Hand-over note: house-model mandolin for a chain of folk-music shops

The chain wants an A-style mandolin, teardrop body and eight strings, for players moving up from a first instrument. They will take 1,000 a year. It has to be heard without an amplifier in a group of other players.

What it must fit and carry:
- Standard loop-end string sets: pairs of 0.28, 0.38, 0.66 and 1.02 mm, tuned E5, A4, D4 and G3. Players expect about 100 N a string, so 800 N in all, left on for years.
- The chain's stock case: 750 mm long and 280 mm wide inside, for a body up to 50 mm deep at its sides.
- The standard headstock pattern: two rows of four holes, 8.73 mm across at 23 mm pitch, so that other tuning sets fit later.
- A strap, since many play standing. Mass under 1 kg.

Tuning: one turn of a button may draw in at most 1.5 mm of string. It should need no more than 100 N mm at 100 N of string pull, and it must not slip back. We make the keys ourselves, because the shops want spares from us.

Set-up: the player must be able to set the strings anywhere from 1 to 2 mm above the twelfth fret, without tools. The shops' repairers must be able to take out the bow that the strings pull into the neck, with the strings on. They must also be able to take the neck off and refit it without opening the body.

It is played indoors, by sweaty hands.

Cost aim: 450 euros ex works. We are stringed-instrument builders with a small metal shop. There is almost no hand-carving time to spare, and the budget covers two new moulds in all.

---

**1. The string set fixes the scale and the loads**

A string's tension is (2 × length × frequency)² × mass per metre. For the 0.28 mm E string at 350 mm that is (2 × 0.35 × 659)² × 0.000483 = 103 N, so the scale is 350 mm. I design for 810 N in all and 110 N on any one string.

**2. An arched body, because the bridge pushes down**

The strings bend about 18° over the bridge, so they press on the top with 2 × 810 × sin 9° ≈ 250 N.

- *Flat top:* a 4.5 mm spruce plate, taken as a strip 100 wide and 300 long with held ends, sinks 250 × 300³ / (192 × 10,000 × 759) = 4.6 mm. The bracing to stop that adds mass and deadens the top.
- *Arched top:* it carries the load to the rim largely in compression. I choose this.

The spruce top and maple back rise 12 mm above their edges. They are 3.5 mm thick at the edge, about 3 in the hollow and 4.5 at the summit. Two spruce bars, 6 wide and 210 long, stiffen the top under the bridge. Two f-holes let the air breathe.

The rim is 36 high, so the body is 36 + 2 × 3.5 = 43 mm deep at the sides. It is 254 mm wide.

**3. Room for an adjustable bridge**

The neck's glue face stands 6 mm above the top at the joint and leans back 6°. That puts the strings 20 mm above the arch at the bridge. At 3° only 11 mm would be left, too little for a base, a height adjustment and a saddle.

- The top of the rosewood base is 8 mm above the arch. The base stands loose, so it can be slid to correct the octave.
- Two M3 studs carry 15 mm brass thumbwheels, and the saddle rests on these. The studs are 29 mm from the centre, above the tone bars.
- A change at the twelfth fret takes twice as much at the bridge, so the 1 mm range needs 2 mm. The wheels give 3.5 mm.

**4. A neck that comes off**

- *Bolts* would need a driver inside the closed body, and the widest opening is the 16 mm eye of an f-hole.
- *A tapered dovetail* in hide glue comes out through the top, once the fingerboard and its support are off, the tab of the back is parted from the heel and the joint is steamed. I choose this.

The tenon is 12 mm long with 14° flanks. Its root is 14 wide at the back and 18 at the top, so it tightens as it drops in. The strings pass 13.6 mm above the top at the joint and try to lever the heel out at the back with 810 × 13.6 / 39.5 ≈ 280 N. A tab of the back, glued over the heel on about 300 mm², takes that at about 1 MPa.

**5. Taking the bow out**

A 5 mm steel rod runs in a curved channel, 6 mm under the glue face at its ends and 10.7 in the middle. Tightened, it tries to straighten and lifts the middle of the neck.

- I estimate that 1.7 kN cancels the strings' bow. On the M5 thread that is 1,700 / 14.2 = 120 MPa.
- Square 10 mm washers spread it over the end grain: 1,700 / 72 = 24 MPa.
- The nut faces the headstock, under a small cover. A straight 5 mm key reaches it between the middle strings.

**6. Keys that hold by themselves**

- *Friction pegs* take 18 mm of string a turn and the full 280 N mm of post torque. Both are far over the limits.
- *A worm and wheel* meets the feed and resists turning back. I choose this.

A 24-tooth wheel of module 0.5 takes in 0.7 mm a turn at the post's waist, and 0.9 if the thick string climbs onto the full 5.9 mm post. The worm's lead angle is atan(0.5 / 6) = 4.8°.

- *Teeth:* with 18, the button would need about 120 N mm at 100 N of string pull, a fifth over the limit. With 24 I estimate 120 × 18 / 24 = 90 N mm. Tuning takes a third more turns.
- *Plate screws:* seen from above, the wheels leave 23 − 6.5 − 12.5 = 4.0 mm between one key and the next. A 3.8 mm head would have only 0.1 mm to spare on each side, so the screws are 1.6 mm with 3.2 mm heads.
- *Waist:* it is straight, 4.6 mm thick and 5.4 long, with the eye 0.9 from its tip end. Three turns of the thick string reach 0.9 + 3.5 × 1.02 = 4.5 mm along it, so they lie in one layer. In a hollowed waist they could climb onto the full post. Each string is cut 55 mm past its post, which gives about three turns.

The two plates are mirror images once bored, but the casting is symmetrical. One die therefore serves both, and the button takes the second mould.

**7. Holding the strings at the tail**

The tailpiece is 1.9 mm half-hard brass with eight hooks, 3 mm wide. One string on a lever of 2.5 mm gives 110 × 2.5 / (3 × 1.9² / 6) ≈ 150 MPa. The blade is bent so that the line of the strings, carried on, meets the tail at the flange's top edge. The pull then presses the flange on the body and hardly tips it. A sprung brass cover slides over the hooks, and a 10 mm pin below takes the strap.

**8. Under the fingers**

The neck is 29 mm wide at the nut and 38 at the body. The rosewood fingerboard carries 20 nickel silver frets, each at 350 × (1 − 2^(−n/12)) from the nut.

**Making it at 1,000 a year**

- Top and back: two boards glued at the centre, then routed on both faces. This replaces hand carving and asks for gentle curves and a flat glue land.
- Rim, linings and bindings: strips bent hot, so the outline is a chain of tangent arcs.
- Neck: routed on angle fixtures.
- Blocks, bars, fingerboard, veneer and bridge: sawn and routed, so the slot in the veneer has round corners.
- Tuner plates: zinc die castings with draft, reamed and nickel-plated.
- Worms, shafts, posts, bushings, thumbwheels and strap pin: turned and nickel-plated. Wheels: turned, broached, hobbed and nickel-plated.
- Buttons: moulded in ABS.
- Tailpiece and tail cover: laser-cut, bent and plated.
- Acrylic nut milled; ABS rod cover laser-cut.
- Frets: cut from drawn wire. Truss rod: cut, threaded and bent, with laser-cut washers and a turned brass nut.

**Bought:** strings, screws, M3 studs, M5 anchor nut and pearl dots.

**Order of assembly**

1. Glue blocks and linings into the rim.
2. Glue the bars to the top, close the body with top and back, and bind the top.
3. Lay rod, washers and nuts in the neck. Glue in the filler, then the head veneer.
4. Fit the neck to the closed body with hide glue.
5. Bind, dot and fret the fingerboard on the bench. Glue on its support, the board and the nut.
6. Scrape, sand, stain and varnish. Level the frets and oil the board.
7. Press in the bushings. Build and grease the tuners on their plates, and screw them on.
8. Fit rod cover, tailpiece and strap pin.
9. Stand the bridge on the top, string up, adjust, and slide on the tail cover.

**Check against the brief**

| Target | Verdict |
|---|---|
| Heard in a group | To be tested |
| Standard strings, 800 N for years | Designed for 810 N; creep of the arch and neck to be tested |
| Case 750 × 280, sides 50 | Met: 677 × 254, sides 43 |
| Under 1 kg | Met: 0.88 kg |
| Headstock pattern | Met: 8.73 holes at 23 |
| Strap | Pin fitted; pull to be tested |
| At most 1.5 mm of string a turn | Met: 0.9 at worst, wound in one layer |
| At most 100 N mm at the button | About 90 estimated in the post's waist, to be measured; missed at up to 111 if wound onto the full post, which must be thinner |
| No slipping back | Expected from the lead angle; to be tested |
| Our own keys, with spares | Turned parts drawn for our shop; a spare set of four goes on as a whole plate, with five screws |
| 1 to 2 mm at fret 12, no tools | Met: about 0.7 to 2.3 on every string, set with the strings slack |
| Bow taken out, strings on | Access met; correction to be tested |
| Neck off, body closed | Layout allows it; to be tested |
| Sweaty hands | Plating and varnish to be tested |
| Two moulds | Met: casting die and button mould |
| 450 euros | Not costed; served by routed plates, the shared casting, and ABS and acrylic trim |

Weak spots, of which I accept only the last:
- The button needs about 7 N from each finger, and more if the grease dries. If a player winds on more turns than the waist takes, the thick string climbs onto the full post and the button needs up to 90 × (5.9 + 1) / (4.6 + 1) ≈ 111 N mm. That is over the limit, so the post must be thinner wherever the string can climb; this isn't in the model yet. The 90 N mm is only an estimate: before the casting die is ordered, the button torque of one tuner must be measured at 100 N of string pull. If it exceeds 100 N mm, the waist must be thinner too.
- The rod must not go past 2.5 kN, where the wood under the washers bears 35 MPa. Only 3 mm of wood lies behind it. The shops need a torque limit for the key, to be worked out and tried on a neck before release.
- Only string pressure holds the bridge, so its place is lost if all the strings come off.

design.py (build123d, millimetres) builds the pieces and their assembly, and ends with product, the parts list, where each made piece names the folder of its shop programs. Part 1 of 2:

FILE: design.py
"""A-style mandolin: carved top and back, dovetailed neck, open worm tuners.

The body's frame, seen from the front: X to the treble side, Y from the tail to the head, Z out of the top.
"""
from functools import cache
from math import acos, atan, cos, degrees, pi, radians, sin, tan

from build123d import *


# Body. Its outline is a chain of straights and (radius, angle) bends, from the middle of the tail to the neck.
TAIL_LEGS = [10, (85, 10)]
BOUT_LEGS = [(85, 11), (135, 104), (200, 13), (160, -19)]
NOSE_LEGS = [(160, -8), (35, 31)]
OUTLINE = TAIL_LEGS + BOUT_LEGS + NOSE_LEGS
RIM_T, RIM_H, EDGE_T, BINDING_T = 2, 36, 3.5, 1.5
LINING_T, LINING_H, TAIL_BLOCK_T = 4, 8, 18
TAB_R, TAB_TIP, BACK_EDGE_R = 8.5, 340, 1.5
ARCH_TAIL, ARCH_NOSE, SUMMIT = 14, 286, 150
ARCH = [(1, 0, 0), (0.9, 0.7, 1.2), (0.75, 3.2, 3.7), (0.55, 7.2, 7.2), (0.35, 10.2, 9.6), (0.18, 11.6, 10.7), (0.05, 12, 11)]  # contour size, rise outside, inside
F_HOLE = Pos(72, 154) * Rot(0, 0, 12)
F_EYES = [((-14, 50), 6), ((14, -48), 8)]
BAR = Pos(31, 150) * Rot(0, 0, 5)
BAR_W, BAR_L, BAR_DROP = 6, 210, 1.5
GLUE = 0.05  # room for a glue line

# Neck. Its frame lies on the fingerboard's glue face, at the front of the nut.
PITCH, OVERSTAND, HEAD_ANGLE = 6, 6, 13
NECK_L, NUT_W, SHAFT_L = 186.5, 29, 142
NUT_DEPTH, SHAFT_DEPTH, NECK_SIDE, NECK_FLAT = 15.5, 17.5, 2, 0.5
DOVETAIL_W, DOVETAIL_L, SOCKET_L, DOVETAIL_ANGLE = (14, 18), 12, 12.3, 14  # root at the back and at the top
TOP_NOTCH = (26, 13.3, 2.5)  # width, length and corner radius: the tenon goes in and comes out through the top
HEAD_T, VENEER_T = 13.5, 2
HEAD_POINT, HEAD_WAIST, HEAD_CORNER = (33, 42), (26, 110), (29, 153)
HEAD_CREST = [(23.5, 161), (9, 167), (-8.5, 160), (-21, 153.5)]
ROD_D, ROD_PITCH, ROD_DEPTH, ROD_THREAD = 5, 0.8, 6, 13
ROD_DIVE = [14, (140, -10.5), (140, 10.5)]  # from each end down until 3 of wood is left under the rod, so that 1.7 kN cancels the strings' bow
ROD_LEGS = ROD_DIVE + [54] + ROD_DIVE[::-1]
ROD_HEAD, ROD_PROUD, CHANNEL_W, POCKET_W, WASHER_SLOT = 7, 9, 5.2, 8.4, (13.6, 3.4)
WASHER_W, WASHER_T = 10, 1.9  # square, to spread the rod's pull over the end grain
KEY_POCKET, KEY_SLOT, ANCHOR_POCKET, POCKET_H, POCKET_R = 58, 50, 10, 11.2, 1.6  # a straight hex key reaches the rod nut
ROD_NUT_D, ROD_NUT_L, ROD_KEY, ROD_SOCKET = 8, 14, 5, 5
COVER_LEGS, COVER_T, COVER_SCREWS = [11, (2, 90), 10, (8, 40), (18, -40), 24], 1.5, [(-7.6, 9), (7.6, 9), (0, 55)]  # each screw comes out between two strings

# Fingerboard, nut and bridge
SCALE, FRETS, BOARD_T, BOARD_L, BOARD_R, EDGING_T, SUPPORT_L = 350, 20, 5, 248, 8, 1.2, 28
FRET_W, FRET_H, FRET_BEVEL, TANG_W, TANG_H, SLOT_W, SLOT_H = 2, 0.9, 30, 0.5, 1.5, 0.6, 1.8  # standard fret wire, in the standard sawn slot
BARB_W, BARB_Z = 0.68, (-0.7, -1.2)
DOT_D, DOT_T, DOTS = 5, 1.5, [(5, 0), (7, 0), (10, 0), (12, -7), (12, 7), (15, 0)]
NUT_T, NUT_H, NUT_SLOPE, NOTCH = 5, 6.5, 10, 0.7
NUT_LIFT = 0.1  # each string leaves the nut so far above the frets; its slot is a vee, not round
GAUGES = [1.02, 1.02, 0.66, 0.66, 0.38, 0.38, 0.28, 0.28]
NUT_X, SADDLE_X = ([course * (k // 2 - 1.5) + pair * (k % 2 - 0.5) for k in range(8)] for course, pair in ((7, 2.2), (12.2, 3)))
SADDLE_BACK, STRING_H = 3.5, 8.6  # the saddle's middle behind the end of the scale, and the strings' height there
COMPENSATION = [3.5, 2.2, 2.9, 1.6]  # length added to the G, D, A and E strings, so that fretted notes are in tune
BASE_L, BASE_W, BASE_H, STUD_X, STUD_D, STUD_L, STUD_SUNK, STUD_PLAY = 110, 9, 8, 29, 3, 16, 7, 0.5
THUMB_D, THUMB_T, THUMB_PITCH, THUMB_GAP, SADDLE_RISE = 15, 3, 0.5, 1.5, 2  # in play the saddle goes down by the gap and up by the rise
SADDLE_L, SADDLE_W, SADDLE_RIDGE, SADDLE_EAR = 70, 7, 3, (24, 4.5)
SCALLOP_L, SCALLOP_W, SCALLOP_H = 11, 6.35, 1.5

# Tailpiece, in half-hard brass, with its slide-on cover, and the end pin
SHEET_T, SHEET_R, FLANGE_W, FLANGE_L, TAIL_BEND, BLADE_L = 1.9, 1.6, 26, 33, 83, 52  # the strings pull in line with the flange's top
HOOK_W, HOOK_PITCH, HOOK_L, HOOK_BEND = 3, 5, 4.5, 125
RAIL_X, RAIL_Y, EAR = 22, (30, 46), (2, 4)  # the cover slides along the blade's straight edges, up to an ear on each
LID_T, LID_R, LID_Y, LID_CORNER, SIDE_L, LIP = 0.76, 0.8, (33, 68), 14, 12, 2.5
RAMP_ANGLE, GRIP = 20, 0.3  # the cover's sides are springs, each drawn so far into the blade's edge
TAIL_SCREWS, PIN_AT = [(-7.5, 12), (7.5, 12), (0, 30)], (0, 20)
PIN_D, PIN_L = 10, 6.6
PIN_FOOT, PIN_NECK_D, PIN_NECK_L, PIN_BORE = 1.7, 5.5, 3, 3.2  # the foot lifts a strap over the screw heads

# Tuners. A plate's frame lies on the back of the head, with Z out of it and Y toward the tip.
POST_PITCH, POST_HOLE = 23, 8.73  # the standard mandolin tuner face: 11/32 inch holes at 23
ROW_AT, ROW_ANGLE = (14.4, 89.5), 4.3
PLATE_W, PLATE_T, PLATE_ENDS, PLATE_POINT, PLATE_TIP_R, RELIEF = 16, 1.5, (5, 14), 10, 3.5, 0.3
POSTS = [(k - 1.5) * POST_PITCH for k in range(4)]
PLATE_SCREWS = [y - 8.5 for y in POSTS] + [POSTS[-1] + 17]  # midway between a wheel and the next worm
MODULE, TEETH, PRESSURE, BACKLASH, WORM_PITCH_D = 0.5, 24, 20, 0.08, 6  # 24:1 and self-locking
WORM_Z, WORM_L, WORM_BORE, WORM_CHAMFER = 5.3, 7.9, 3, 0.9
SUPPORT_GAP, SUPPORT_W, SUPPORT_D = 8.1, 3.6, 6.4
JOURNAL_BORE, TIP_BORE, POST_BORE, RUNNING = 3.5, 2.5, 6, 0.1  # plating takes half of the running play
SEAT_D, KNURL_D, KNURL_L = 2.95, 3.03, 4  # the seat slips into the worm, and only the crests of the knurl that is raised on it bite; it is drawn plain over them
BEAD_D, COVE_D, BUTTON_AT = 5.6, 4, 16.2
SHANK_D, STEM_L, STEM_FLATS, STEM_TAP, STEM_PLAY = 4.4, 8, 3.6, 5.5, 0.2
BUTTON_L, BUTTON_W, BUTTON_T, BUTTON_SINK = 13.5, 13.5, 7, 2
BUTTON_TURNS = {1: [0, 0, 80, 80], -1: [45, 45, 15, 0]}
WHEEL_FACE, HUB_D, SQUARE, SQUARE_R, END_PLAY = 3, 7, 4.4, 1.2, 0.1
POST_L, COLLAR_D, COLLAR_T, POST_TAP = 24.5, 7.5, 1.5, 7
WAIST_D, WAIST_L, WAIST_Z, EYE_D, EYE_Z = 4.6, 5.4, -20, 1.6, -21.8  # from the eye, three turns of the thickest string lie side by side
BUSH_D, BUSH_L, BUSH_BORE, BUSH_FLANGE = 8.8, 7, 6.1, (11, 1.2)

# Screws: diameter, length
PLATE_SCREW, COVER_SCREW, TAIL_SCREW, PIN_SCREW = (1.6, 10, 3.2, 1.1), (1.6, 8, 3.2, 1.1), (2.5, 14, 4.7, 1.7), (3, 20, 6, 1.5)
BUTTON_SCREW, WHEEL_SCREW = (2, 8, 4, 1.6), (3, 6, 5.6, 2.4)  # both turn, and take a drop of a thread lock that suits ABS
TAIL_HOLES = [(at, TAIL_SCREW[0]) for at in TAIL_SCREWS] + [(PIN_AT, PIN_SCREW[0])]
PLAY, WOOD_PLAY, PILOT = 0.3, 0.4, 0.7  # clearance in holes, and a pilot hole's share of the diameter
TAIL_PILOT, COVER_PILOT, PLATE_PILOT = 12, 6, 9.5


def run(legs, inset=0, start=(0, 0), heading=0):
    """The edges of a chain of legs, moved by inset to its left."""
    way = Vector(1, 0).rotate(Axis.Z, heading)
    at, edges = Vector(start) + way.rotate(Axis.Z, 90) * inset, []
    with BuildLine(mode=Mode.PRIVATE):
        for leg in legs:
            edges.append(JernArc(at, way, leg[0] - inset * leg[1] / abs(leg[1]), leg[1]) if isinstance(leg, tuple) else Line(at, at + way * leg))
            at, way = edges[-1] @ 1, edges[-1] % 1
    return edges


def strip(legs, outer, inner, part=slice(None), both=True, **where):
    """The face between two insets of a chain, and its mirror image."""
    a, b = run(legs, outer, **where)[part], run(legs, inner, **where)[part]
    with BuildSketch() as face:
        with BuildLine():
            add(a + b)
            Line(a[0] @ 0, b[0] @ 0)
            Line(a[-1] @ 1, b[-1] @ 1)
        make_face()
        if both:
            mirror(about=Plane.YZ)
    return face.sketch


HEEL_HALF, JOINT_Y, _ = run(OUTLINE)[-1] @ 1
TOP_Z = RIM_H + EDGE_T
NECK = Pos(0, JOINT_Y, TOP_Z + OVERSTAND) * Rot(-PITCH, 0, 0) * Pos(0, NECK_L)
HEAD = Pos(0, NUT_T) * Rot(-HEAD_ANGLE, 0, 0)
TAPER = degrees(atan((HEEL_HALF - NUT_W / 2) / NECK_L))
ROD_PLANE = Plane((0, ROD_HEAD, -ROD_DEPTH), x_dir=(0, -1, 0), z_dir=(-1, 0, 0))
ROD_SPAN = (run(ROD_LEGS)[-1] @ 1).X
ROD_WALLS = (ROD_HEAD - ROD_PROUD, ROD_HEAD - ROD_SPAN + ROD_PROUD)
STRING_TOP = (NECK * Pos(0, -SCALE - SADDLE_BACK, STRING_H)).position
BRIDGE = Pos(0, STRING_TOP.Y, TOP_Z + ARCH[-1][1] + BASE_H)
TAIL = Plane((0, 0, 0), x_dir=(1, 0, 0), z_dir=(0, -1, 0))
ROWS = {side: HEAD * Pos(side * ROW_AT[0], ROW_AT[1], -HEAD_T) * Rot(0, 0, side * ROW_ANGLE) * Rot(0, 180, 0) for side in (1, -1)}
JOURNAL_D, TIP_D, POST_D = (bore - RUNNING for bore in (JOURNAL_BORE, TIP_BORE, POST_BORE))
LEAD, CENTRES = pi * MODULE, (MODULE * TEETH + WORM_PITCH_D) / 2
LEAD_ANGLE = degrees(atan(MODULE / WORM_PITCH_D))
WHEEL_TOP, WHEEL_SEAT = WORM_Z + WHEEL_FACE / 2, PLATE_T + END_PLAY
POST_TOP = WHEEL_TOP - 0.2  # short of the wheel's face, so that the screw clamps the wheel
BOARD_END = -BOARD_L - EDGING_T
HOOKS = [(k - 3.5) * HOOK_PITCH for k in range(8)]
TAILPIECE_LEGS = [(SHEET_R, -TAIL_BEND), BLADE_L, (SHEET_R + SHEET_T, HOOK_BEND), HOOK_L]
BLADE = Pos(0, SHEET_R, TOP_Z) * Rot(90 - TAIL_BEND, 0, 0) * Pos(0, 0, SHEET_R)
HOOK_TOP = (SHEET_R + SHEET_T) * (1 - cos(radians(HOOK_BEND))) + HOOK_L * sin(radians(HOOK_BEND))
LID_X, SIDE_LEGS = RAIL_X - GRIP - LID_R, [(LID_R, -90), HOOK_TOP - LID_R, (LID_R, -90), LIP]
RAMP_L = (HOOK_TOP - SHEET_T - LID_R * (1 - cos(radians(RAMP_ANGLE)))) / sin(radians(RAMP_ANGLE))
SADDLE_H = round(STRING_TOP.Z + NOTCH - 0.2 - BRIDGE.position.Z - THUMB_GAP - THUMB_T, 1)


def half_width(y):
    return NUT_W / 2 - y * tan(radians(TAPER))


def fret_y(n):
    return -SCALE * (1 - 2 ** (-n / 12))


EDGING_LEGS = [half_width(BOARD_END) - BOARD_R * tan(radians(45 + TAPER / 2)), (BOARD_R, 90 + TAPER),
               (-BOARD_END - BOARD_R * (1 + sin(radians(TAPER)))) / cos(radians(TAPER))]


@cache
def arch_foot():
    """Where the arch leaves the flat glue land."""
    bout = Wire([edge.edge() for edge in run(OUTLINE, RIM_T + LINING_T + 1)])
    side = [bout @ t for t in (0.14, 0.27, 0.4, 0.53, 0.66, 0.78, 0.87)]
    return Edge.make_spline([(0, ARCH_TAIL), *side, (0, ARCH_NOSE), *[(-p.X, p.Y) for p in side[::-1]]], periodic=True)


def contour(size, rise=0):
    return Pos(0, SUMMIT * (1 - size), rise) * arch_foot().scale(size, about=(0, 0, 0))


@cache
def arch(inside):
    """The swell of a plate over its flat edge, or the hollow under it."""
    return Solid.make_loft([Wire([contour(row[0], row[1 + inside])]) for row in ARCH])


def carved(outline, edge_r=0):
    """A plate, with its glue face on Z = 0. Its blank is two bookmatched boards, glued before carving: their seam runs flush down the centre line."""
    with BuildPart() as plate:
        extrude(outline, EDGE_T, dir=(0, 0, 1))
        if edge_r:
            fillet(plate.edges().group_by(Axis.Z)[-1], edge_r)
        add(Pos(0, 0, EDGE_T) * arch(False))
        add(arch(True), mode=Mode.SUBTRACT)
    return plate.part


def back_outline():
    *bout, (radius, angle) = OUTLINE
    with BuildSketch() as back:
        with BuildLine():
            shoulder = add(run([*bout, (radius, angle + 23)])).edges().sort_by(Axis.Y)[-1]
            mirror(about=Plane.YZ)
            Line(tip := shoulder @ 1, (-tip.X, tip.Y))
        make_face()
        with Locations((0, TAB_TIP - 2 * TAB_R)):
            SlotOverall(4 * TAB_R, 2 * TAB_R, rotation=90)
        fillet(back.vertices().group_by(Axis.Y)[-2], 2.5)
    return back.sketch


def top_outline():
    with BuildSketch() as top:
        with BuildLine():
            tip = add(run(OUTLINE, BINDING_T)).vertices().sort_by(Axis.Y)[-1]
            Polyline(tip, (tip.X - BINDING_T, JOINT_Y), (0, JOINT_Y))
            mirror(about=Plane.YZ)
        make_face()
        with Locations((0, JOINT_Y)):
            RectangleRounded(TOP_NOTCH[0], 2 * TOP_NOTCH[1], TOP_NOTCH[2], mode=Mode.SUBTRACT)
    return top.sketch


def f_holes():
    with BuildSketch() as hole:
        with BuildLine():
            inner = Spline((-5.5, 0), (-3.5, 12), (-2.5, 28), (-3, 44), (-8, 53), (-14, 51))
            outer = Spline((5.5, 0), (5, 12), (5, 28), (3, 46), (-6, 58), (-14, 56.5), (-17, 52))
            Line(inner @ 0, outer @ 0)
            Line(inner @ 1, outer @ 1)
        add(make_face(), rotation=180)
        SlotOverall(18, 3.6)
        for centre, radius in F_EYES:
            with Locations(centre):
                Circle(radius)
    return F_HOLE * hole.sketch + mirror(F_HOLE * hole.sketch, Plane.YZ)


def make_back():
    return carved(back_outline(), BACK_EDGE_R)


def make_top():
    with BuildPart() as top:
        add(carved(top_outline()))
        extrude(f_holes(), 20, dir=(0, 0, 1), mode=Mode.SUBTRACT)
    return top.part


@cache
def make_treble_bar():
    with BuildPart() as bar:
        add(BAR.inverse() * arch(True))
        extrude(BAR.inverse() * Face(Wire([arch_foot()])), BAR_DROP, dir=(0, 0, -1))
        Box(BAR_W, BAR_L, 40, mode=Mode.INTERSECT)
    return bar.part


def make_bass_bar():
    return mirror(make_treble_bar(), Plane.YZ)


def make_rim():
    with BuildPart() as rim:
        extrude(strip(OUTLINE, 0, RIM_T), RIM_H, dir=(0, 0, 1))
        for at, d in TAIL_HOLES:
            with Locations(TAIL), Locations(at):
                Hole((d + WOOD_PLAY) / 2, 2 * RIM_T)
    return rim.part


def make_lining():
    with BuildPart() as lining:
        extrude(strip(OUTLINE, RIM_T, RIM_T + LINING_T, slice(len(TAIL_LEGS), -len(NOSE_LEGS)), both=False), LINING_H / 2, both=True)
    return lining.part


def make_top_binding():
    with BuildPart() as binding:
        extrude(strip(OUTLINE, 0, BINDING_T), EDGE_T, dir=(0, 0, 1))
    return binding.part


def make_tail_block():
    with BuildPart() as block:
        extrude(strip(TAIL_LEGS, RIM_T, RIM_T + TAIL_BLOCK_T), RIM_H, dir=(0, 0, 1))
        for at, d in TAIL_HOLES:
            with Locations(TAIL), Locations(at):
                Hole(PILOT * d / 2, RIM_T + TAIL_PILOT)
    return block.part


def dovetail(length=DOVETAIL_L, play=0):
    """The neck's tenon, or with play its socket, in the body's frame."""
    with BuildPart() as tenon:
        for z, root in zip((0, TOP_Z), DOVETAIL_W):
            a, b = root / 2 + play, root / 2 + play + length * tan(radians(DOVETAIL_ANGLE))
            with BuildSketch(Plane((0, JOINT_Y, z))):
                Polygon((a, 0), (-a, 0), (-b, -length), (b, -length), align=None)
        loft(ruled=True)
    return tenon.part


def neck_block_outline():
    shoulder = run(OUTLINE, RIM_T)[-len(NOSE_LEGS):]
    heel = run(OUTLINE, RIM_T + LINING_T + 2)[-len(NOSE_LEGS)] @ 0
    with BuildSketch() as block:
        with BuildLine():
            add(shoulder)
            Polyline((0, heel.Y), heel, shoulder[0] @ 0)
            Polyline(tip := shoulder[-1] @ 1, (tip.X - RIM_T, JOINT_Y), (0, JOINT_Y))
            mirror(about=Plane.YZ)
        make_face()
    return block.sketch


def make_neck_block():
    with BuildPart() as block:
        extrude(neck_block_outline(), RIM_H, dir=(0, 0, 1))
        add(dovetail(SOCKET_L, GLUE), mode=Mode.SUBTRACT)
    return block.part


def neck_section(base, crown, edge, waist, shoulder, flat, sweep_in=0):
    """Across the neck from its flat face to its crown: a side from half width edge to waist, a round shoulder so high, and a flat."""
    depth, full = (crown - base).length, 0.57
    side = depth - shoulder
    curves = [[(edge, 0), (edge - sweep_in, 0.5 * side), (waist, 0.45 * side), (waist, side)],
              [(waist, side), (waist, side + full * shoulder), (flat + full * (waist - flat), depth), (flat, depth)]]
    edges = [Edge.make_bezier(*[(way * x, y) for x, y in curve]) for curve in curves for way in (1, -1)]
    edges += [Edge.make_line((-x, y), (x, y)) for x, y in ((edge, 0), (flat, depth))]
    return Plane(base, x_dir=(1, 0, 0), z_dir=Vector(1, 0, 0).cross(crown - base)) * Face(Wire(edges))


def shaft_section(t):
    """From the back of the nut at t = 0 to the start of the heel at 1."""
    y, depth = NUT_T - (NUT_T + SHAFT_L) * t, NUT_DEPTH + (SHAFT_DEPTH - NUT_DEPTH) * t
    return neck_section(Vector(0, y), Vector(0, y, -depth), half_width(y), half_width(y), depth - NECK_SIDE, NECK_FLAT)


def heel_section(t):
    """From the shaft at t = 0, past the corner of the joint at 0.5, to the tab of the back at 1."""
    foot, tip, near = ((NECK.inverse() * Pos(0, y, z)).position for y, z in ((JOINT_Y, 0), (TAB_TIP, 0), (TAB_TIP + 2, 18)))
    start, corner, shaft = Vector(0, -SHAFT_L), Vector(0, -NECK_L), Vector(0, -SHAFT_L, -SHAFT_DEPTH)
    base = start + (corner - start) * 2 * t if t < 0.5 else corner + (foot - corner) * (2 * t - 1)
    crown = Edge.make_bezier(shaft, shaft + Vector(0, -14, -0.2), near, tip) @ t
    edge, narrower = half_width(base.Y) if t < 0.5 else HEEL_HALF, (HEEL_HALF - TAB_R) * t ** 3
    shoulder = (SHAFT_DEPTH - NECK_SIDE) * (1 - t * t) + TAB_R * t * t + 7 * sin(pi * t) ** 2
    return neck_section(base, crown, edge, edge - narrower, shoulder, NECK_FLAT, 0.6 * narrower * t ** 3)


def flare_section(t):
    """From the shaft at t = 0 to the points of the head at 1, where the round shoulders have run out."""
    neck, y, fade, left = half_width(NUT_T), HEAD_POINT[1] * t, (1 - t) ** 4, cos(t * pi / 2) ** 2
    spread = HEAD_POINT[0] - 0.1 - neck
    radius = (HEAD_POINT[1] ** 2 + spread ** 2) / (2 * spread)
    edge, slab = neck + radius - (radius ** 2 - y ** 2) ** 0.5, Vector(0, 0, -HEAD_T)
    depth = slab + (Vector(0, 0, -NUT_DEPTH).rotate(Axis.X, HEAD_ANGLE) - slab) * fade
    high, wide = (size * left + 0.5 * (1 - left) for size in (NUT_DEPTH - NECK_SIDE, neck - NECK_FLAT))
    return HEAD * neck_section(Vector(0, y), Vector(0, y) + depth, edge, edge, high, edge - wide)


def head_outline(flare):
    with BuildSketch() as head:
        with BuildLine():
            ThreePointArc(HEAD_POINT, HEAD_WAIST, HEAD_CORNER)
            foot = TangentArc((half_width(NUT_T), 0), HEAD_POINT, tangent=(0, 1)) @ 0 if flare else Vector(HEAD_POINT)
            mirror(about=Plane.YZ)
            Line(foot, (-foot.X, foot.Y))
            Spline(HEAD_CORNER, *HEAD_CREST, (-HEAD_CORNER[0], HEAD_CORNER[1]))
        make_face()
    return head.sketch

def rod_profile(floor):
    """Between the neck's face and the truss rod's path, moved up by floor."""
    with BuildSketch() as profile:
        with BuildLine():
            end = add(run(ROD_LEGS, floor)).vertices().sort_by(Axis.X)[-1]
            Polyline((0, floor), (0, ROD_DEPTH), (end.X, ROD_DEPTH), end)
        make_face()
        with Locations((end.X / 2, 0)):
            Rectangle(end.X - 2 * ROD_PROUD, 4 * ROD_DEPTH, mode=Mode.INTERSECT)
    return ROD_PLANE * profile.sketch


def rod_pockets():
    """A cross slot for each washer, and room for each nut."""
    with BuildSketch() as pockets:
        for wall, way, length in zip(ROD_WALLS, (1, -1), (KEY_POCKET, ANCHOR_POCKET)):
            with Locations((0, wall + way * WASHER_SLOT[1] / 2)):
                SlotOverall(*WASHER_SLOT)
            with Locations((0, wall + way * length / 2)):
                RectangleRounded(POCKET_W, length, POCKET_R)
    return pockets.sketch

def on_head(spots):
    """Where places on both tuner plates lie on the face of the head."""
    return [tuple((HEAD.inverse() * row * Pos(0, y)).position)[:2] for row in ROWS.values() for y in spots]


@cache
def make_neck():
    with BuildPart() as neck:
        loft([shaft_section(0), shaft_section(1)])
        loft([heel_section(k / 12) for k in range(7)])
        loft([heel_section(k / 12) for k in range(6, 13)])
        add(NECK.inverse() * dovetail())
        loft([flare_section(k / 12) for k in range(13)])
        extrude(HEAD * head_outline(False), HEAD_T, dir=-Plane(HEAD).z_dir)
        extrude(rod_profile(-ROD_D / 2 - GLUE), CHANNEL_W / 2, both=True, mode=Mode.SUBTRACT)
        extrude(rod_pockets(), POCKET_H, dir=(0, 0, -1), mode=Mode.SUBTRACT)
        with Locations(HEAD):
            with Locations(*on_head(POSTS)):
                Hole(POST_HOLE / 2, HEAD_T + 1)
            with Locations(*COVER_SCREWS):
                Hole(PILOT * COVER_SCREW[0] / 2, COVER_PILOT)
        with Locations(*ROWS.values()), Locations(*[(0, y) for y in PLATE_SCREWS]):
            Hole(PILOT * PLATE_SCREW[0] / 2, PLATE_PILOT)
    return neck.part


def veneer_outline():
    with BuildSketch() as veneer:
        add(head_outline(True))
        RectangleRounded(POCKET_W, 2 * KEY_SLOT, POCKET_R, mode=Mode.SUBTRACT)
    return veneer.sketch


def make_veneer():
    with BuildPart() as veneer:
        extrude(veneer_outline(), VENEER_T, dir=(0, 0, 1))
        with Locations(*on_head(POSTS)):
            Hole(POST_HOLE / 2)
        with Locations(*COVER_SCREWS):
            Hole((COVER_SCREW[0] + WOOD_PLAY) / 2)
    return veneer.part


def make_truss_rod():
    with BuildPart() as rod:
        with BuildSketch(Plane.YZ):
            Circle(ROD_D / 2)
        sweep(path=Wire([edge.edge() for edge in run(ROD_LEGS)]))
    return rod.part


def make_rod_nut():
    with BuildPart() as nut:
        Cylinder(ROD_NUT_D / 2, ROD_NUT_L, align=(Align.CENTER, Align.CENTER, Align.MIN))
        chamfer(nut.edges().filter_by(GeomType.CIRCLE).sort_by(Axis.Z)[-1], 0.4)
        Hole(ROD_D / 2)
        with BuildSketch(Plane.XY.offset(ROD_NUT_L)):
            RegularPolygon(ROD_KEY / 2 + 0.05, 6, major_radius=False)
        extrude(amount=-ROD_SOCKET, mode=Mode.SUBTRACT)
    return nut.part


def make_rod_washer():
    with BuildPart() as washer:
        with BuildSketch():
            RectangleRounded(WASHER_W, WASHER_W, 1)
            Circle((ROD_D + PLAY) / 2, mode=Mode.SUBTRACT)
        extrude(amount=WASHER_T)
    return washer.part


def make_filler():
    with BuildPart() as filler:
        extrude(ROD_PLANE.location.inverse() * rod_profile(ROD_D / 2 + GLUE), CHANNEL_W / 2 - GLUE, both=True)
    return filler.part


def make_cover():
    with BuildPart() as cover:
        with BuildSketch():
            with BuildLine():
                tip = add(run(COVER_LEGS)).vertices().sort_by(Axis.Y)[-1]
                mirror(about=Plane.YZ)
                TangentArc(tip, (-tip.X, tip.Y), tangent=(0, 1))
            make_face()
        extrude(amount=COVER_T, dir=(0, 0, 1))
        with Locations(*COVER_SCREWS):
            Hole((COVER_SCREW[0] + PLAY) / 2)
    return cover.part


def dot_places():
    return [(x, (fret_y(n) + fret_y(n - 1)) / 2) for n, x in DOTS]


def make_fingerboard():
    with BuildPart() as board:
        with BuildSketch():
            with BuildLine():
                tip = add(run(EDGING_LEGS, EDGING_T, (0, BOARD_END))).vertices().sort_by(Axis.Y)[-1]
                mirror(about=Plane.YZ)
                Line(tip, (-tip.X, tip.Y))
            make_face()
        extrude(amount=BOARD_T, dir=(0, 0, 1))
        with Locations(*[(0, fret_y(n + 1), BOARD_T) for n in range(FRETS)]):
            Box(2 * NUT_W, SLOT_W, 2 * SLOT_H, mode=Mode.SUBTRACT)
        with Locations(*[(x, y, BOARD_T) for x, y in dot_places()]):
            Hole(DOT_D / 2 + GLUE, DOT_T)
    return board.part


def make_board_binding():
    with BuildPart() as binding:
        extrude(strip(EDGING_LEGS, 0, EDGING_T, start=(0, BOARD_END)), BOARD_T, dir=(0, 0, 1))
    return binding.part


def support_profile():
    return [(0, 0), (0, OVERSTAND), (-SUPPORT_L, OVERSTAND + SUPPORT_L * tan(radians(PITCH))), (-SUPPORT_L, 0)]


def make_board_support():
    with BuildPart() as support:
        with BuildSketch(Plane.YZ):
            Polygon(*support_profile(), align=None)
        extrude(amount=HEEL_HALF - RIM_T - BINDING_T, both=True)
    return support.part


def fret_lengths(n):
    """The crown runs over the binding to the neck's edges; the tang stops inside the binding."""
    width = 2 * half_width(fret_y(n))
    return round(width - 0.1, 1), round(width - 2 * EDGING_T - 0.4, 1)


def fret_wire():
    with BuildSketch() as wire:
        with BuildLine():
            ThreePointArc((-FRET_W / 2, 0), (0, FRET_H), (FRET_W / 2, 0))
            Line((-FRET_W / 2, 0), (FRET_W / 2, 0))
        make_face()
        Rectangle(TANG_W, TANG_H, align=(Align.CENTER, Align.MAX))
        Polygon((BARB_W / 2, BARB_Z[0]), (-BARB_W / 2, BARB_Z[0]), (-TANG_W / 2, BARB_Z[1]), (TANG_W / 2, BARB_Z[1]), align=None)
    return wire.sketch


def make_fret(n):
    (crown, tang), wire = fret_lengths(n), Plane.YZ * fret_wire()
    with BuildPart() as fret:
        extrude(wire, crown / 2, both=True)
        with BuildSketch(Plane.XZ):
            Trapezoid(crown, 2 * FRET_H, 90 - FRET_BEVEL, align=(Align.CENTER, Align.MIN))
            Rectangle(tang, 2 * TANG_H, align=(Align.CENTER, Align.MAX))
        extrude(amount=FRET_W, both=True, mode=Mode.INTERSECT)
    return fret.part


def notches(places, depths):
    """A right-angled vee for each string, along Y, under the plane Z = 0."""
    with BuildPart() as vees:
        with BuildSketch(Plane.XZ):
            for x, depth in zip(places, depths):
                Polygon((x, -depth), (x + depth, 0), (x - depth, 0), align=None)
        extrude(amount=10, both=True)
    return vees.part


def nut_depths():
    """A thicker string rides higher in its vee, so its vee is deeper."""
    return [round(NUT_H - BOARD_T - FRET_H - NUT_LIFT + (2 ** 0.5 - 1) * gauge / 2, 2) for gauge in GAUGES]


def make_nut():
    crest = Plane(Pos(0, 0, NUT_H) * Rot(-NUT_SLOPE, 0, 0))
    with BuildPart() as nut:
        Box(NUT_W, NUT_T, NUT_H, align=(Align.CENTER, Align.MIN, Align.MIN))
        split(bisect_by=crest, keep=Keep.BOTTOM)
        add(crest * notches(NUT_X, nut_depths()), mode=Mode.SUBTRACT)
    return nut.part


def make_bridge_base():
    with BuildPart() as base:
        with BuildSketch(Plane.XZ):
            with BuildLine():
                wing = add(run([STUD_X + THUMB_D / 2, (10, -50), (10, 44)]))
                toe = wing.vertices().sort_by(Axis.X)[-1]
                Polyline(toe, (BASE_L / 2, toe.Y - 0.4), (BASE_L / 2, -20), (0, -20))
                mirror(about=Plane.YZ)
            make_face()
            with Locations((0, 2 - BASE_H - 40)):
                Circle(40, mode=Mode.SUBTRACT)
        extrude(amount=BASE_W / 2, both=True)
        add(BRIDGE.inverse() * Pos(0, 0, TOP_Z) * arch(False), mode=Mode.SUBTRACT)
        with Locations((-STUD_X, 0), (STUD_X, 0)):
            Hole(STUD_D / 2 + GLUE, STUD_SUNK)
    return base.part


def make_thumbwheel():
    with BuildPart() as wheel:
        Cylinder(THUMB_D / 2, THUMB_T, align=(Align.CENTER, Align.CENTER, Align.MIN))
        chamfer(wheel.edges().filter_by(GeomType.CIRCLE), 0.3)
        Hole(STUD_D / 2)
    return wheel.part


def scallops():
    """For each pair of strings, where the saddle's ridge is cut back to: the end of their sounding length."""
    return [((SADDLE_X[2 * k] + SADDLE_X[2 * k + 1]) / 2, SADDLE_BACK - more) for k, more in enumerate(COMPENSATION)]


def make_saddle():
    with BuildPart() as saddle:
        Box(SADDLE_L, SADDLE_W, SADDLE_H, align=(Align.CENTER, Align.CENTER, Align.MIN))
        chamfer(saddle.edges().filter_by(Axis.X).group_by(Axis.Z)[-1], (SADDLE_W - SADDLE_RIDGE) / 2)
        with Locations(*[(side * (SADDLE_EAR[0] + 10), 0, SADDLE_EAR[1] + 10) for side in (1, -1)]):
            Box(20, 20, 20, mode=Mode.SUBTRACT)
        with Locations((-STUD_X, 0), (STUD_X, 0)):
            Hole((STUD_D + STUD_PLAY) / 2)
        with BuildSketch(Plane.XY.offset(SADDLE_H)), Locations(*[(x, y + SCALLOP_W / 2) for x, y in scallops()]):
            SlotOverall(SCALLOP_L, SCALLOP_W)
        extrude(amount=-SCALLOP_H, mode=Mode.SUBTRACT)
        add(Pos(0, 0, SADDLE_H) * notches(SADDLE_X, [NOTCH] * len(GAUGES)), mode=Mode.SUBTRACT)
    return saddle.part


def tailpiece_faces():
    """The flange as it lies on the tail, and the blade from its bend to the roots of the hooks."""
    gaps = [x - HOOK_PITCH / 2 for x in HOOKS] + [HOOKS[-1] + HOOK_PITCH / 2]
    with BuildSketch() as flange:
        with Locations((0, TOP_Z)):
            Rectangle(FLANGE_W, FLANGE_L, align=(Align.CENTER, Align.MAX))
        fillet(flange.vertices().group_by(Axis.Y)[0], 8)
        for at, d in TAIL_HOLES:
            with Locations(at):
                Circle((d + PLAY) / 2, mode=Mode.SUBTRACT)
    with BuildSketch() as blade:
        with BuildLine():
            Polyline((0, 0), (FLANGE_W / 2, 0), (FLANGE_W / 2, 6))
            TangentArc((FLANGE_W / 2, 6), (RAIL_X, RAIL_Y[0]), tangent=(0, 1))
            Polyline((RAIL_X, RAIL_Y[0]), (RAIL_X, RAIL_Y[1]), (gaps[-1], BLADE_L), (0, BLADE_L))
            mirror(about=Plane.YZ)
        make_face()
        fillet(blade.vertices().filter_by_position(Axis.Y, RAIL_Y[0] - 1, RAIL_Y[0] + 1), 10)
        with Locations((0, RAIL_Y[1])):
            RectangleRounded(2 * (RAIL_X + EAR[0]), EAR[1], 1, align=(Align.CENTER, Align.MIN))
        with Locations(*[(x, BLADE_L) for x in gaps]):
            SlotOverall(8, HOOK_PITCH - HOOK_W, rotation=90, mode=Mode.SUBTRACT)
    return flange.sketch, blade.sketch


def make_tailpiece():
    flange, blade = tailpiece_faces()
    bent = lambda part: Plane.YZ * strip(TAILPIECE_LEGS, 0, SHEET_T, part, False, start=(0, TOP_Z), heading=90)
    with BuildPart() as tailpiece:
        extrude(TAIL * flange, SHEET_T, dir=TAIL.z_dir)
        extrude(bent(slice(1)), FLANGE_W / 2, both=True)
        extrude(BLADE * blade, SHEET_T, dir=Plane(BLADE).z_dir)
        for x in HOOKS:
            extrude(Pos(x, 0) * bent(slice(2, 4)), HOOK_W / 2, both=True)
    return tailpiece.part


def tail_cover_faces():
    """The lid over the hooks, and the ramp from its bend down toward the tail."""
    with BuildSketch() as lid:
        with Locations((0, LID_Y[0])):
            Rectangle(2 * LID_X, LID_Y[1] - LID_Y[0], align=(Align.CENTER, Align.MIN))
        fillet(lid.vertices().group_by(Axis.Y)[-1], LID_CORNER)
    with BuildSketch() as ramp:
        Polygon((LID_X, 0), (-LID_X, 0), (-FLANGE_W / 2, -RAMP_L), (FLANGE_W / 2, -RAMP_L), align=None)
        fillet(ramp.vertices().group_by(Axis.Y)[0], 6)
    return lid.sketch, ramp.sketch


def make_tail_cover():
    """The lid lies on the tips of the hooks and the ramp on the blade; the sides grip its edges, and their lips reach under it."""
    lid, ramp = tail_cover_faces()
    slope = Pos(0, LID_Y[0], -LID_R) * Rot(RAMP_ANGLE, 0, 0) * Pos(0, 0, LID_R)
    with BuildPart() as cover:
        extrude(lid, LID_T, dir=(0, 0, 1))
        extrude(Plane.YZ * strip([(LID_R, RAMP_ANGLE)], -LID_T, 0, both=False, start=(LID_Y[0], 0), heading=180), LID_X, both=True)
        extrude(slope * ramp, LID_T, dir=Plane(slope).z_dir)
        extrude(Plane.XZ.offset(-RAIL_Y[1]) * strip(SIDE_LEGS, 0, LID_T, start=(LID_X, 0)), SIDE_L, dir=(0, -1, 0))
    return cover.part


def pin_profile():
    r, neck, head = PIN_D / 2, PIN_NECK_D / 2, PIN_FOOT + PIN_NECK_L
    with BuildLine() as pin:
        Polyline((r, 0), (r, PIN_FOOT - 0.3), (r - 0.3, PIN_FOOT), (neck, PIN_FOOT), (neck, head), (r - 0.3, head), (r, head + 0.3), (r, PIN_L - 1.2))
        TangentArc((r, PIN_L - 1.2), (r - 1.2, PIN_L), tangent=(0, 1))
    return pin.wire()


def make_end_pin():
    with BuildPart() as pin:
        add(turned(pin_profile()))
        with Locations((0, 0, PIN_L)):
            CounterSinkHole(PIN_BORE / 2, PIN_SCREW[2] / 2, counter_sink_angle=90)
    return pin.part


def plate_outline():
    low, high, x = POSTS[0] - PLATE_ENDS[0], POSTS[-1] + PLATE_ENDS[1], PLATE_W / 2
    with BuildSketch() as plate:
        Polygon((x, low), (x, high), (0, high + PLATE_POINT), (-x, high), (-x, low), (0, low - PLATE_POINT), align=None)
        tips = plate.vertices().sort_by(Axis.Y)
        fillet([tips[0], tips[-1]], PLATE_TIP_R)
    return plate.sketch


def plate_casting(bore):
    """One casting serves both sides."""
    with BuildPart() as plate:
        extrude(plate_outline(), PLATE_T, dir=(0, 0, 1))
        with BuildSketch(Plane.XY.offset(PLATE_T)):  # the ornament, as a raised border with cross bars and scrolls
            add(plate_outline())
            add(offset(plate_outline(), -0.8, mode=Mode.PRIVATE), mode=Mode.SUBTRACT)
            for y in POSTS[1:]:
                add(strip([(7, -35), (1.7, -170), (0.9, -130)], -0.3, 0.3, start=(5.9, y - 4.2), heading=-70))
            add(strip([1.5, (1.1, 200), (0.7, 90)], -0.3, 0.3, start=(2.4, POSTS[-1] + 13), heading=0))
            add(strip([1.5, (0.9, -200)], -0.3, 0.3, start=(6, POSTS[0] - 2.6), heading=-110))
            with Locations(*[(0, y + 11.6) for y in POSTS]):
                Rectangle(PLATE_W - 0.8, 0.8)
        extrude(amount=RELIEF, dir=(0, 0, 1))
        with BuildSketch(Plane.XY.offset(PLATE_T)):
            with Locations(*[(0, y + CENTRES) for y in POSTS]), GridLocations(SUPPORT_GAP + SUPPORT_W, 0, 2, 1):
                Rectangle(SUPPORT_W, SUPPORT_D)
        extrude(amount=WORM_Z - PLATE_T + SUPPORT_D / 2, taper=1)
        fillet(plate.edges().group_by(Axis.Z)[-1].filter_by(Axis.X), 2.5)
        with Locations(*[(0, y) for y in POSTS]):
            Hole(bore / 2)
        with Locations(*[(0, y) for y in PLATE_SCREWS]):
            Hole((PLATE_SCREW[0] + PLAY) / 2)
    return plate.part


def make_treble_tuner_plate():
    """The keys come in from -X, through the wider bore."""
    with BuildPart() as plate:
        add(plate_casting(POST_BORE))
        for bore, reach in ((JOURNAL_BORE, -PLATE_W), (TIP_BORE, PLATE_W)):
            with BuildSketch(Plane.YZ), Locations(*[(y + CENTRES, WORM_Z) for y in POSTS]):
                Circle(bore / 2)
            extrude(amount=reach, mode=Mode.SUBTRACT)
    return plate.part


def make_bass_tuner_plate():
    return mirror(make_treble_tuner_plate(), Plane.YZ)


def turned(profile):
    """A profile of radius and length, from end to end, turned about Z."""
    with BuildPart() as piece:
        with BuildSketch(Plane.XZ):
            with BuildLine():
                add(profile)
                Polyline(profile @ 0, (0, (profile @ 0).Y), (0, (profile @ 1).Y), profile @ 1)
            make_face()
        revolve(axis=Axis.Z)
    return piece.part


def key_profile(knurl=KNURL_D):
    """From the tip over the worm's knurled seat, the journal and the beads to the stem for the button."""
    tip, shoulder, shank, bead = -SUPPORT_GAP / 2 - SUPPORT_W, SUPPORT_GAP / 2 + SUPPORT_W + 0.2, SHANK_D / 2, BEAD_D / 2
    collar = (BEAD_D + COVE_D) / 4
    with BuildLine() as key:
        Polyline((TIP_D / 2 - 0.3, tip), (TIP_D / 2, tip + 0.3), (TIP_D / 2, -WORM_L / 2), (SEAT_D / 2, -WORM_L / 2 + 0.5), (SEAT_D / 2, WORM_L / 2 - KNURL_L - 0.3),
                 (knurl / 2, WORM_L / 2 - KNURL_L), (knurl / 2, WORM_L / 2), (JOURNAL_D / 2, WORM_L / 2 + 0.3), (JOURNAL_D / 2, shoulder), (collar, shoulder), (collar, 9))
        ThreePointArc((collar, 9), (COVE_D / 2, 10), (collar, 11))
        ThreePointArc((collar, 11), (bead, 12), (collar, 13))
        ThreePointArc((collar, 13), (COVE_D / 2, 14), (collar, 15))
        Polyline((collar, 15), (bead, 15.6), (bead, BUTTON_AT), (shank, BUTTON_AT), (shank, BUTTON_AT + STEM_L))
    return key.wire()


def make_key_shaft():
    with BuildPart() as shaft:
        add(turned(key_profile()))
        with Locations((0, 0, BUTTON_AT + STEM_L)):
            Hole(BUTTON_SCREW[0] / 2, STEM_TAP)
            with GridLocations(0, STEM_FLATS + 2, 1, 2):
                Box(BEAD_D, 2, 2 * STEM_L, mode=Mode.SUBTRACT)
    return shaft.part


def make_worm():
    """Left-handed: it lies on the tip side of its wheel, and a key raises the pitch anticlockwise."""
    outer, root, slope = WORM_PITCH_D / 2 + MODULE, WORM_PITCH_D / 2 - 1.25 * MODULE, tan(radians(PRESSURE))
    gap = lambda r: LEAD / 4 + (r - WORM_PITCH_D / 2) * slope
    with BuildPart() as turn:
        with BuildSketch(Plane.XZ):
            Polygon((root, -gap(root)), (outer + 0.1, -gap(outer + 0.1)), (outer + 0.1, gap(outer + 0.1)), (root, gap(root)), align=None)
        sweep(path=Edge.make_helix(LEAD, LEAD, WORM_PITCH_D / 2, lefthand=True), is_frenet=True)
    with BuildPart() as worm:
        Cylinder(outer, WORM_L, rotation=(0, 0, 45))
        chamfer(worm.edges().filter_by(GeomType.CIRCLE), WORM_CHAMFER)
        for k in range(-4, 3):
            add(Pos(0, 0, (k + 0.5) * LEAD) * turn.part, mode=Mode.SUBTRACT)
        Hole(WORM_BORE / 2)
    return worm.part

def make_wheel():
    pitch_r = MODULE * TEETH / 2
    base_r, root_r, tip_r = pitch_r * cos(radians(PRESSURE)), pitch_r - 1.25 * MODULE, pitch_r + MODULE
    involute = lambda r: tan(acos(base_r / r)) - acos(base_r / r)
    flank = lambda r, side: Vector(r, 0).rotate(Axis.Z, side * degrees((LEAD / 2 - BACKLASH) / (2 * pitch_r) + involute(pitch_r) - involute(max(r, base_r))))
    twist = -degrees(WHEEL_FACE * tan(radians(LEAD_ANGLE)) / pitch_r)
    with BuildSketch() as tooth:
        with BuildLine():
            for side in (1, -1):
                ThreePointArc(*[flank(r, side) for r in (base_r, pitch_r + 0.1, tip_r)])
            Line(flank(tip_r, 1), flank(tip_r, -1))
            Polyline(flank(base_r, 1), flank(root_r - 0.1, 1), flank(root_r - 0.1, -1), flank(base_r, -1))
        make_face()
    with BuildSketch() as gear:
        Circle(root_r)
        with PolarLocations(0, TEETH, 90 + 180 / TEETH):  # a gap faces the worm's thread
            add(tooth.sketch)
    with BuildPart() as wheel:
        teeth = Solid.extrude_linear_with_rotation(gear.face(), (0, 0, 0), (0, 0, WHEEL_FACE), twist)
        add(Pos(0, 0, WHEEL_TOP - WHEEL_FACE) * Rot(0, 0, -twist / 2) * teeth)
        with BuildSketch(Plane.XY.offset(WHEEL_SEAT)):
            Circle(HUB_D / 2)
        extrude(amount=WHEEL_TOP - WHEEL_FACE - WHEEL_SEAT)
        with BuildSketch():
            RectangleRounded(SQUARE, SQUARE, SQUARE_R)
        extrude(amount=WHEEL_TOP, mode=Mode.SUBTRACT)
    return wheel.part


def post_profile():
    r, collar, waist, half = POST_D / 2, COLLAR_D / 2, WAIST_D / 2, WAIST_L / 2
    with BuildLine() as post:
        Polyline((r - 0.6, -POST_L), (r, 0.6 - POST_L), (r, WAIST_Z - half - 0.4), (waist, WAIST_Z - half), (waist, WAIST_Z + half),
                 (r, WAIST_Z + half + 0.4), (r, -END_PLAY - COLLAR_T), (collar, -END_PLAY - COLLAR_T), (collar, -END_PLAY), (r, -END_PLAY), (r, WHEEL_SEAT))
    return post.wire()


def post_square():
    return RectangleRounded(SQUARE - 0.06, SQUARE - 0.06, SQUARE_R, mode=Mode.PRIVATE)


def make_post():
    square = Pos(0, 0, WHEEL_SEAT) * post_square()
    with BuildPart() as post:
        add(turned(post_profile()))
        extrude(square, POST_TOP - WHEEL_SEAT)
        with Locations((0, 0, POST_TOP)):
            Hole(WHEEL_SCREW[0] / 2, POST_TAP)
        with Locations(Plane.YZ.shift_origin((0, 0, EYE_Z))):
            Hole(EYE_D / 2)
    return post.part


def make_button():
    with BuildPart() as button:
        for z, less, thinner in ((0, 3.2, 0.8), (0.2, 0.9, 0.25), (0.5, 0, 0), (0.8, 0.9, 0.25), (1, 3.2, 0.8)):
            with BuildSketch(Plane.XY.offset(z * BUTTON_L)):
                RectangleRounded(BUTTON_W - less, BUTTON_T - thinner, 2.6)
        loft()
        with BuildSketch():
            Circle((SHANK_D + STEM_PLAY) / 2)
            Rectangle(BUTTON_W, STEM_FLATS + STEM_PLAY, mode=Mode.INTERSECT)
        extrude(amount=STEM_L + 0.2, taper=0.55, mode=Mode.SUBTRACT)
        for d, depth in ((4.3, BUTTON_SINK), (2.5, BUTTON_L - STEM_L)):
            with BuildSketch(Plane.XY.offset(BUTTON_L)):
                Circle(d / 2)
            extrude(amount=-depth, taper=1, mode=Mode.SUBTRACT)
    return button.part


def make_bushing():
    with BuildPart() as bushing:
        Cylinder(BUSH_FLANGE[0] / 2, BUSH_FLANGE[1], align=(Align.CENTER, Align.CENTER, Align.MIN))
        Cylinder(BUSH_D / 2, BUSH_L, align=(Align.CENTER, Align.CENTER, Align.MAX))
        ends = bushing.edges().filter_by(GeomType.CIRCLE).sort_by(Axis.Z)
        chamfer([ends[0], ends[-1]], 0.5)
        Hole(BUSH_BORE / 2)
    return bushing.part


def make_screw(d, length, head, height, point=True):
    """A bought round-head screw with a cross recess, the head's underside on Z = 0."""
    with BuildPart() as screw:
        with BuildSketch(Plane.XZ):
            with BuildLine():
                Polyline((head / 2, 0.3 * height), (head / 2, 0), (d / 2, 0), (d / 2, (d if point else 0.3) - length), (0.2 if point else d / 2 - 0.3, -length), (0, -length), (0, height))
                TangentArc((0, height), (head / 2, 0.3 * height), tangent=(1, 0))
            make_face()
        revolve(axis=Axis.Z)
        with Locations((0, 0, height)):
            for turn in (0, 90):
                Box(0.55 * head, 0.12 * head, 1.2 * height, rotation=(0, 0, turn), mode=Mode.SUBTRACT)
    return screw.part


def make_sunk_screw(d, length, head, height):
    """A bought countersunk wood screw, the head's top on Z = 0."""
    with BuildPart() as screw:
        add(turned(Wire.make_polygon([(head / 2, 0), (d / 2, -height), (d / 2, d - length), (0.2, -length)], close=False)))
        for turn in (0, 90):
            Box(0.5 * head, 0.12 * head, 1.4 * height, rotation=(0, 0, turn), mode=Mode.SUBTRACT)
    return screw.part


def make_anchor_nut():
    with BuildPart() as nut:
        with BuildSketch():
            RegularPolygon(8 / 2, 6, major_radius=False)
            Circle(ROD_D / 2, mode=Mode.SUBTRACT)
        extrude(amount=4.7)
    return nut.part


def make_rod(d, length):
    with BuildPart() as rod:
        Cylinder(d / 2, length, align=(Align.CENTER, Align.CENTER, Align.MAX))
    return rod.part


if __name__ == "__main__":
    body = Plane((0, 0, SHEET_T + PIN_L), x_dir=(-1, 0, 0), z_dir=(0, 1, 0)).location
    neck, tail, bridge, flip = body * NECK, body * TAIL.location * Pos(0, 0, SHEET_T), body * BRIDGE, Rot(0, 180, 0)
    head, top = neck * HEAD, body * Pos(0, 0, RIM_H)
    rows = {side: neck * row for side, row in ROWS.items()}
    posts = [row * Pos(0, y) for row in rows.values() for y in POSTS]
    worms = [row * Plane((0, y + CENTRES, WORM_Z), x_dir=(0, -1, 0), z_dir=(-side, 0, 0)).location for side, row in rows.items() for y in POSTS]
    keys = [worm * Rot(0, 0, turn) for worm, turn in zip(worms, BUTTON_TURNS[1] + BUTTON_TURNS[-1])]
    rod_ends = [neck * Plane((0, y, -ROD_DEPTH), x_dir=(0, 0, 1), z_dir=(0, way, 0)).location for y, way in zip(ROD_WALLS, (1, -1))]
    studs = [bridge * Pos(x, 0) for x in (-STUD_X, STUD_X)]
    saddle = bridge * Pos(0, 0, THUMB_GAP + THUMB_T)
    fret = lambda n: neck * Pos(0, fret_y(n), BOARD_T) * make_fret(n)
    copies = lambda piece, places: [place * piece for place in places]
    assembly = Compound(children=[
        body * make_rim(),  # Rim-1
        body * make_neck_block(),  # Neck block-1
        body * make_tail_block(),  # Tail block-1
        *copies(make_lining(), [body * Pos(0, 0, z) * turn for z in (LINING_H / 2, RIM_H - LINING_H / 2) for turn in (Pos(), flip)]),  # Lining
        body * flip * make_back(),  # Back-1
        top * make_top(),  # Top-1
        top * Pos(-BAR.position.X, BAR.position.Y) * Rot(-BAR.orientation) * make_bass_bar(),  # Bass bar-1
        top * BAR * make_treble_bar(),  # Treble bar-1
        top * make_top_binding(),  # Top binding-1
        neck * make_neck(),  # Neck-1
        head * make_veneer(),  # Veneer-1
        neck * ROD_PLANE.location * make_truss_rod(),  # Truss rod-1
        *copies(make_rod_washer(), rod_ends),  # Rod washer
        rod_ends[0] * Pos(0, 0, WASHER_T) * make_rod_nut(),  # Rod nut-1
        rod_ends[1] * Pos(0, 0, WASHER_T) * make_anchor_nut(),  # Anchor nut-1
        neck * ROD_PLANE.location * make_filler(),  # Filler-1
        head * Pos(0, 0, VENEER_T) * make_cover(),  # Cover-1
        *copies(make_screw(*COVER_SCREW), [head * Pos(x, y, VENEER_T + COVER_T) for x, y in COVER_SCREWS]),  # Cover screw
        body * Pos(0, JOINT_Y, TOP_Z) * make_board_support(),  # Board support-1
        neck * make_fingerboard(),  # Fingerboard-1
        neck * make_board_binding(),  # Board binding-1
        *copies(make_rod(DOT_D, DOT_T), [neck * Pos(x, y, BOARD_T) for x, y in dot_places()]),  # Dot
        fret(1),  # Fret 1-1
        fret(2),  # Fret 2-1
        fret(3),  # Fret 3-1
        fret(4),  # Fret 4-1
        fret(5),  # Fret 5-1
        fret(6),  # Fret 6-1
        fret(7),  # Fret 7-1
        fret(8),  # Fret 8-1
        fret(9),  # Fret 9-1
        fret(10),  # Fret 10-1
        fret(11),  # Fret 11-1
        fret(12),  # Fret 12-1
        fret(13),  # Fret 13-1
        fret(14),  # Fret 14-1
        fret(15),  # Fret 15-1
        fret(16),  # Fret 16-1
        fret(17),  # Fret 17-1
        fret(18),  # Fret 18-1
        fret(19),  # Fret 19-1
        fret(20),  # Fret 20-1
        neck * make_nut(),  # Nut-1
        *copies(make_bushing(), [head * Pos(x, y, VENEER_T) for x, y in on_head(POSTS)]),  # Bushing
        rows[1] * make_treble_tuner_plate(),  # Treble tuner plate-1
        rows[-1] * make_bass_tuner_plate(),  # Bass tuner plate-1
        *copies(make_screw(*PLATE_SCREW), [row * Pos(0, y, PLATE_T) for row in rows.values() for y in PLATE_SCREWS]),  # Plate screw
        *copies(make_worm(), worms),  # Worm
        *copies(make_key_shaft(), keys),  # Key shaft
        *copies(make_button(), [key * Pos(0, 0, BUTTON_AT) for key in keys]),  # Button
        *copies(make_screw(*BUTTON_SCREW, False), [key * Pos(0, 0, BUTTON_AT + BUTTON_L - BUTTON_SINK) for key in keys]),  # Button screw
        *copies(make_post(), posts),  # Post
        *copies(make_wheel(), posts),  # Wheel
        *copies(make_screw(*WHEEL_SCREW, False), [post * Pos(0, 0, WHEEL_TOP) for post in posts]),  # Wheel screw
        bridge * make_bridge_base(),  # Bridge base-1
        *copies(make_rod(STUD_D, STUD_L), [stud * Pos(0, 0, STUD_L - STUD_SUNK) for stud in studs]),  # Stud
        *copies(make_thumbwheel(), [stud * Pos(0, 0, THUMB_GAP) for stud in studs]),  # Thumbwheel
        saddle * make_saddle(),  # Saddle-1
        body * make_tailpiece(),  # Tailpiece-1
        body * BLADE * Pos(0, 0, HOOK_TOP) * make_tail_cover(),  # Tail cover-1
        *copies(make_screw(*TAIL_SCREW), [tail * Pos(at) for at in TAIL_SCREWS]),  # Tail screw
        tail * Pos(PIN_AT) * make_end_pin(),  # End pin-1
        tail * Pos(*PIN_AT, PIN_L) * make_sunk_screw(*PIN_SCREW),  # Pin screw-1
    ])

    at = lambda place, *point: list((place * Pos(*point)).position) if point else list(place.position)
    way = lambda place, *direction: list(Vector(at(place, *direction)) - place.position)
    each = lambda name, numbers: [f"{name}-{n}" for n in numbers]
    put = lambda names, direction, travel=60: {"put": names if isinstance(names, list) else [names], "from": direction, "travel": travel}
    thread = lambda male, d, pitch, start, end: {"male": male, "d": d, "pitch": pitch, "from": start, "to": end}
    made = lambda name, material, finish: {"folder": name.lower().replace(" ", "_"), "material": material, "finish": finish}
    screw = lambda d, length, *head: {"bought": f"round-head wood screw {d} x {length}", "material": "steel", "finish": "nickel",
                                      "threads": [thread(True, d, -0.45 * d, [0, 0, 0], [0, 0, -length])]}
    pan_head = lambda d, length, *head: {"bought": f"ISO7045 M{d}x{length}", "finish": "nickel"}
    front, back, up, down, face, peg = [0, 1, 0], [0, -1, 0], [0, 0, 1], [0, 0, -1], way(neck, 0, 0, 1), way(head, 0, 0, 1)
    eight, frets = range(1, 9), [f"Fret {n + 1}-1" for n in range(FRETS)]
    lift = [-THUMB_GAP, STUD_L - STUD_SUNK - THUMB_GAP]  # from the bridge base until the wheels leave their studs
    hook = lambda k: at(body * BLADE, HOOKS[k], BLADE_L + SHEET_R, SHEET_T + SHEET_R)
    pull = list((Vector(at(saddle, HOOKS[0], 0, SADDLE_H - NOTCH)) - Vector(hook(0))).normalized())
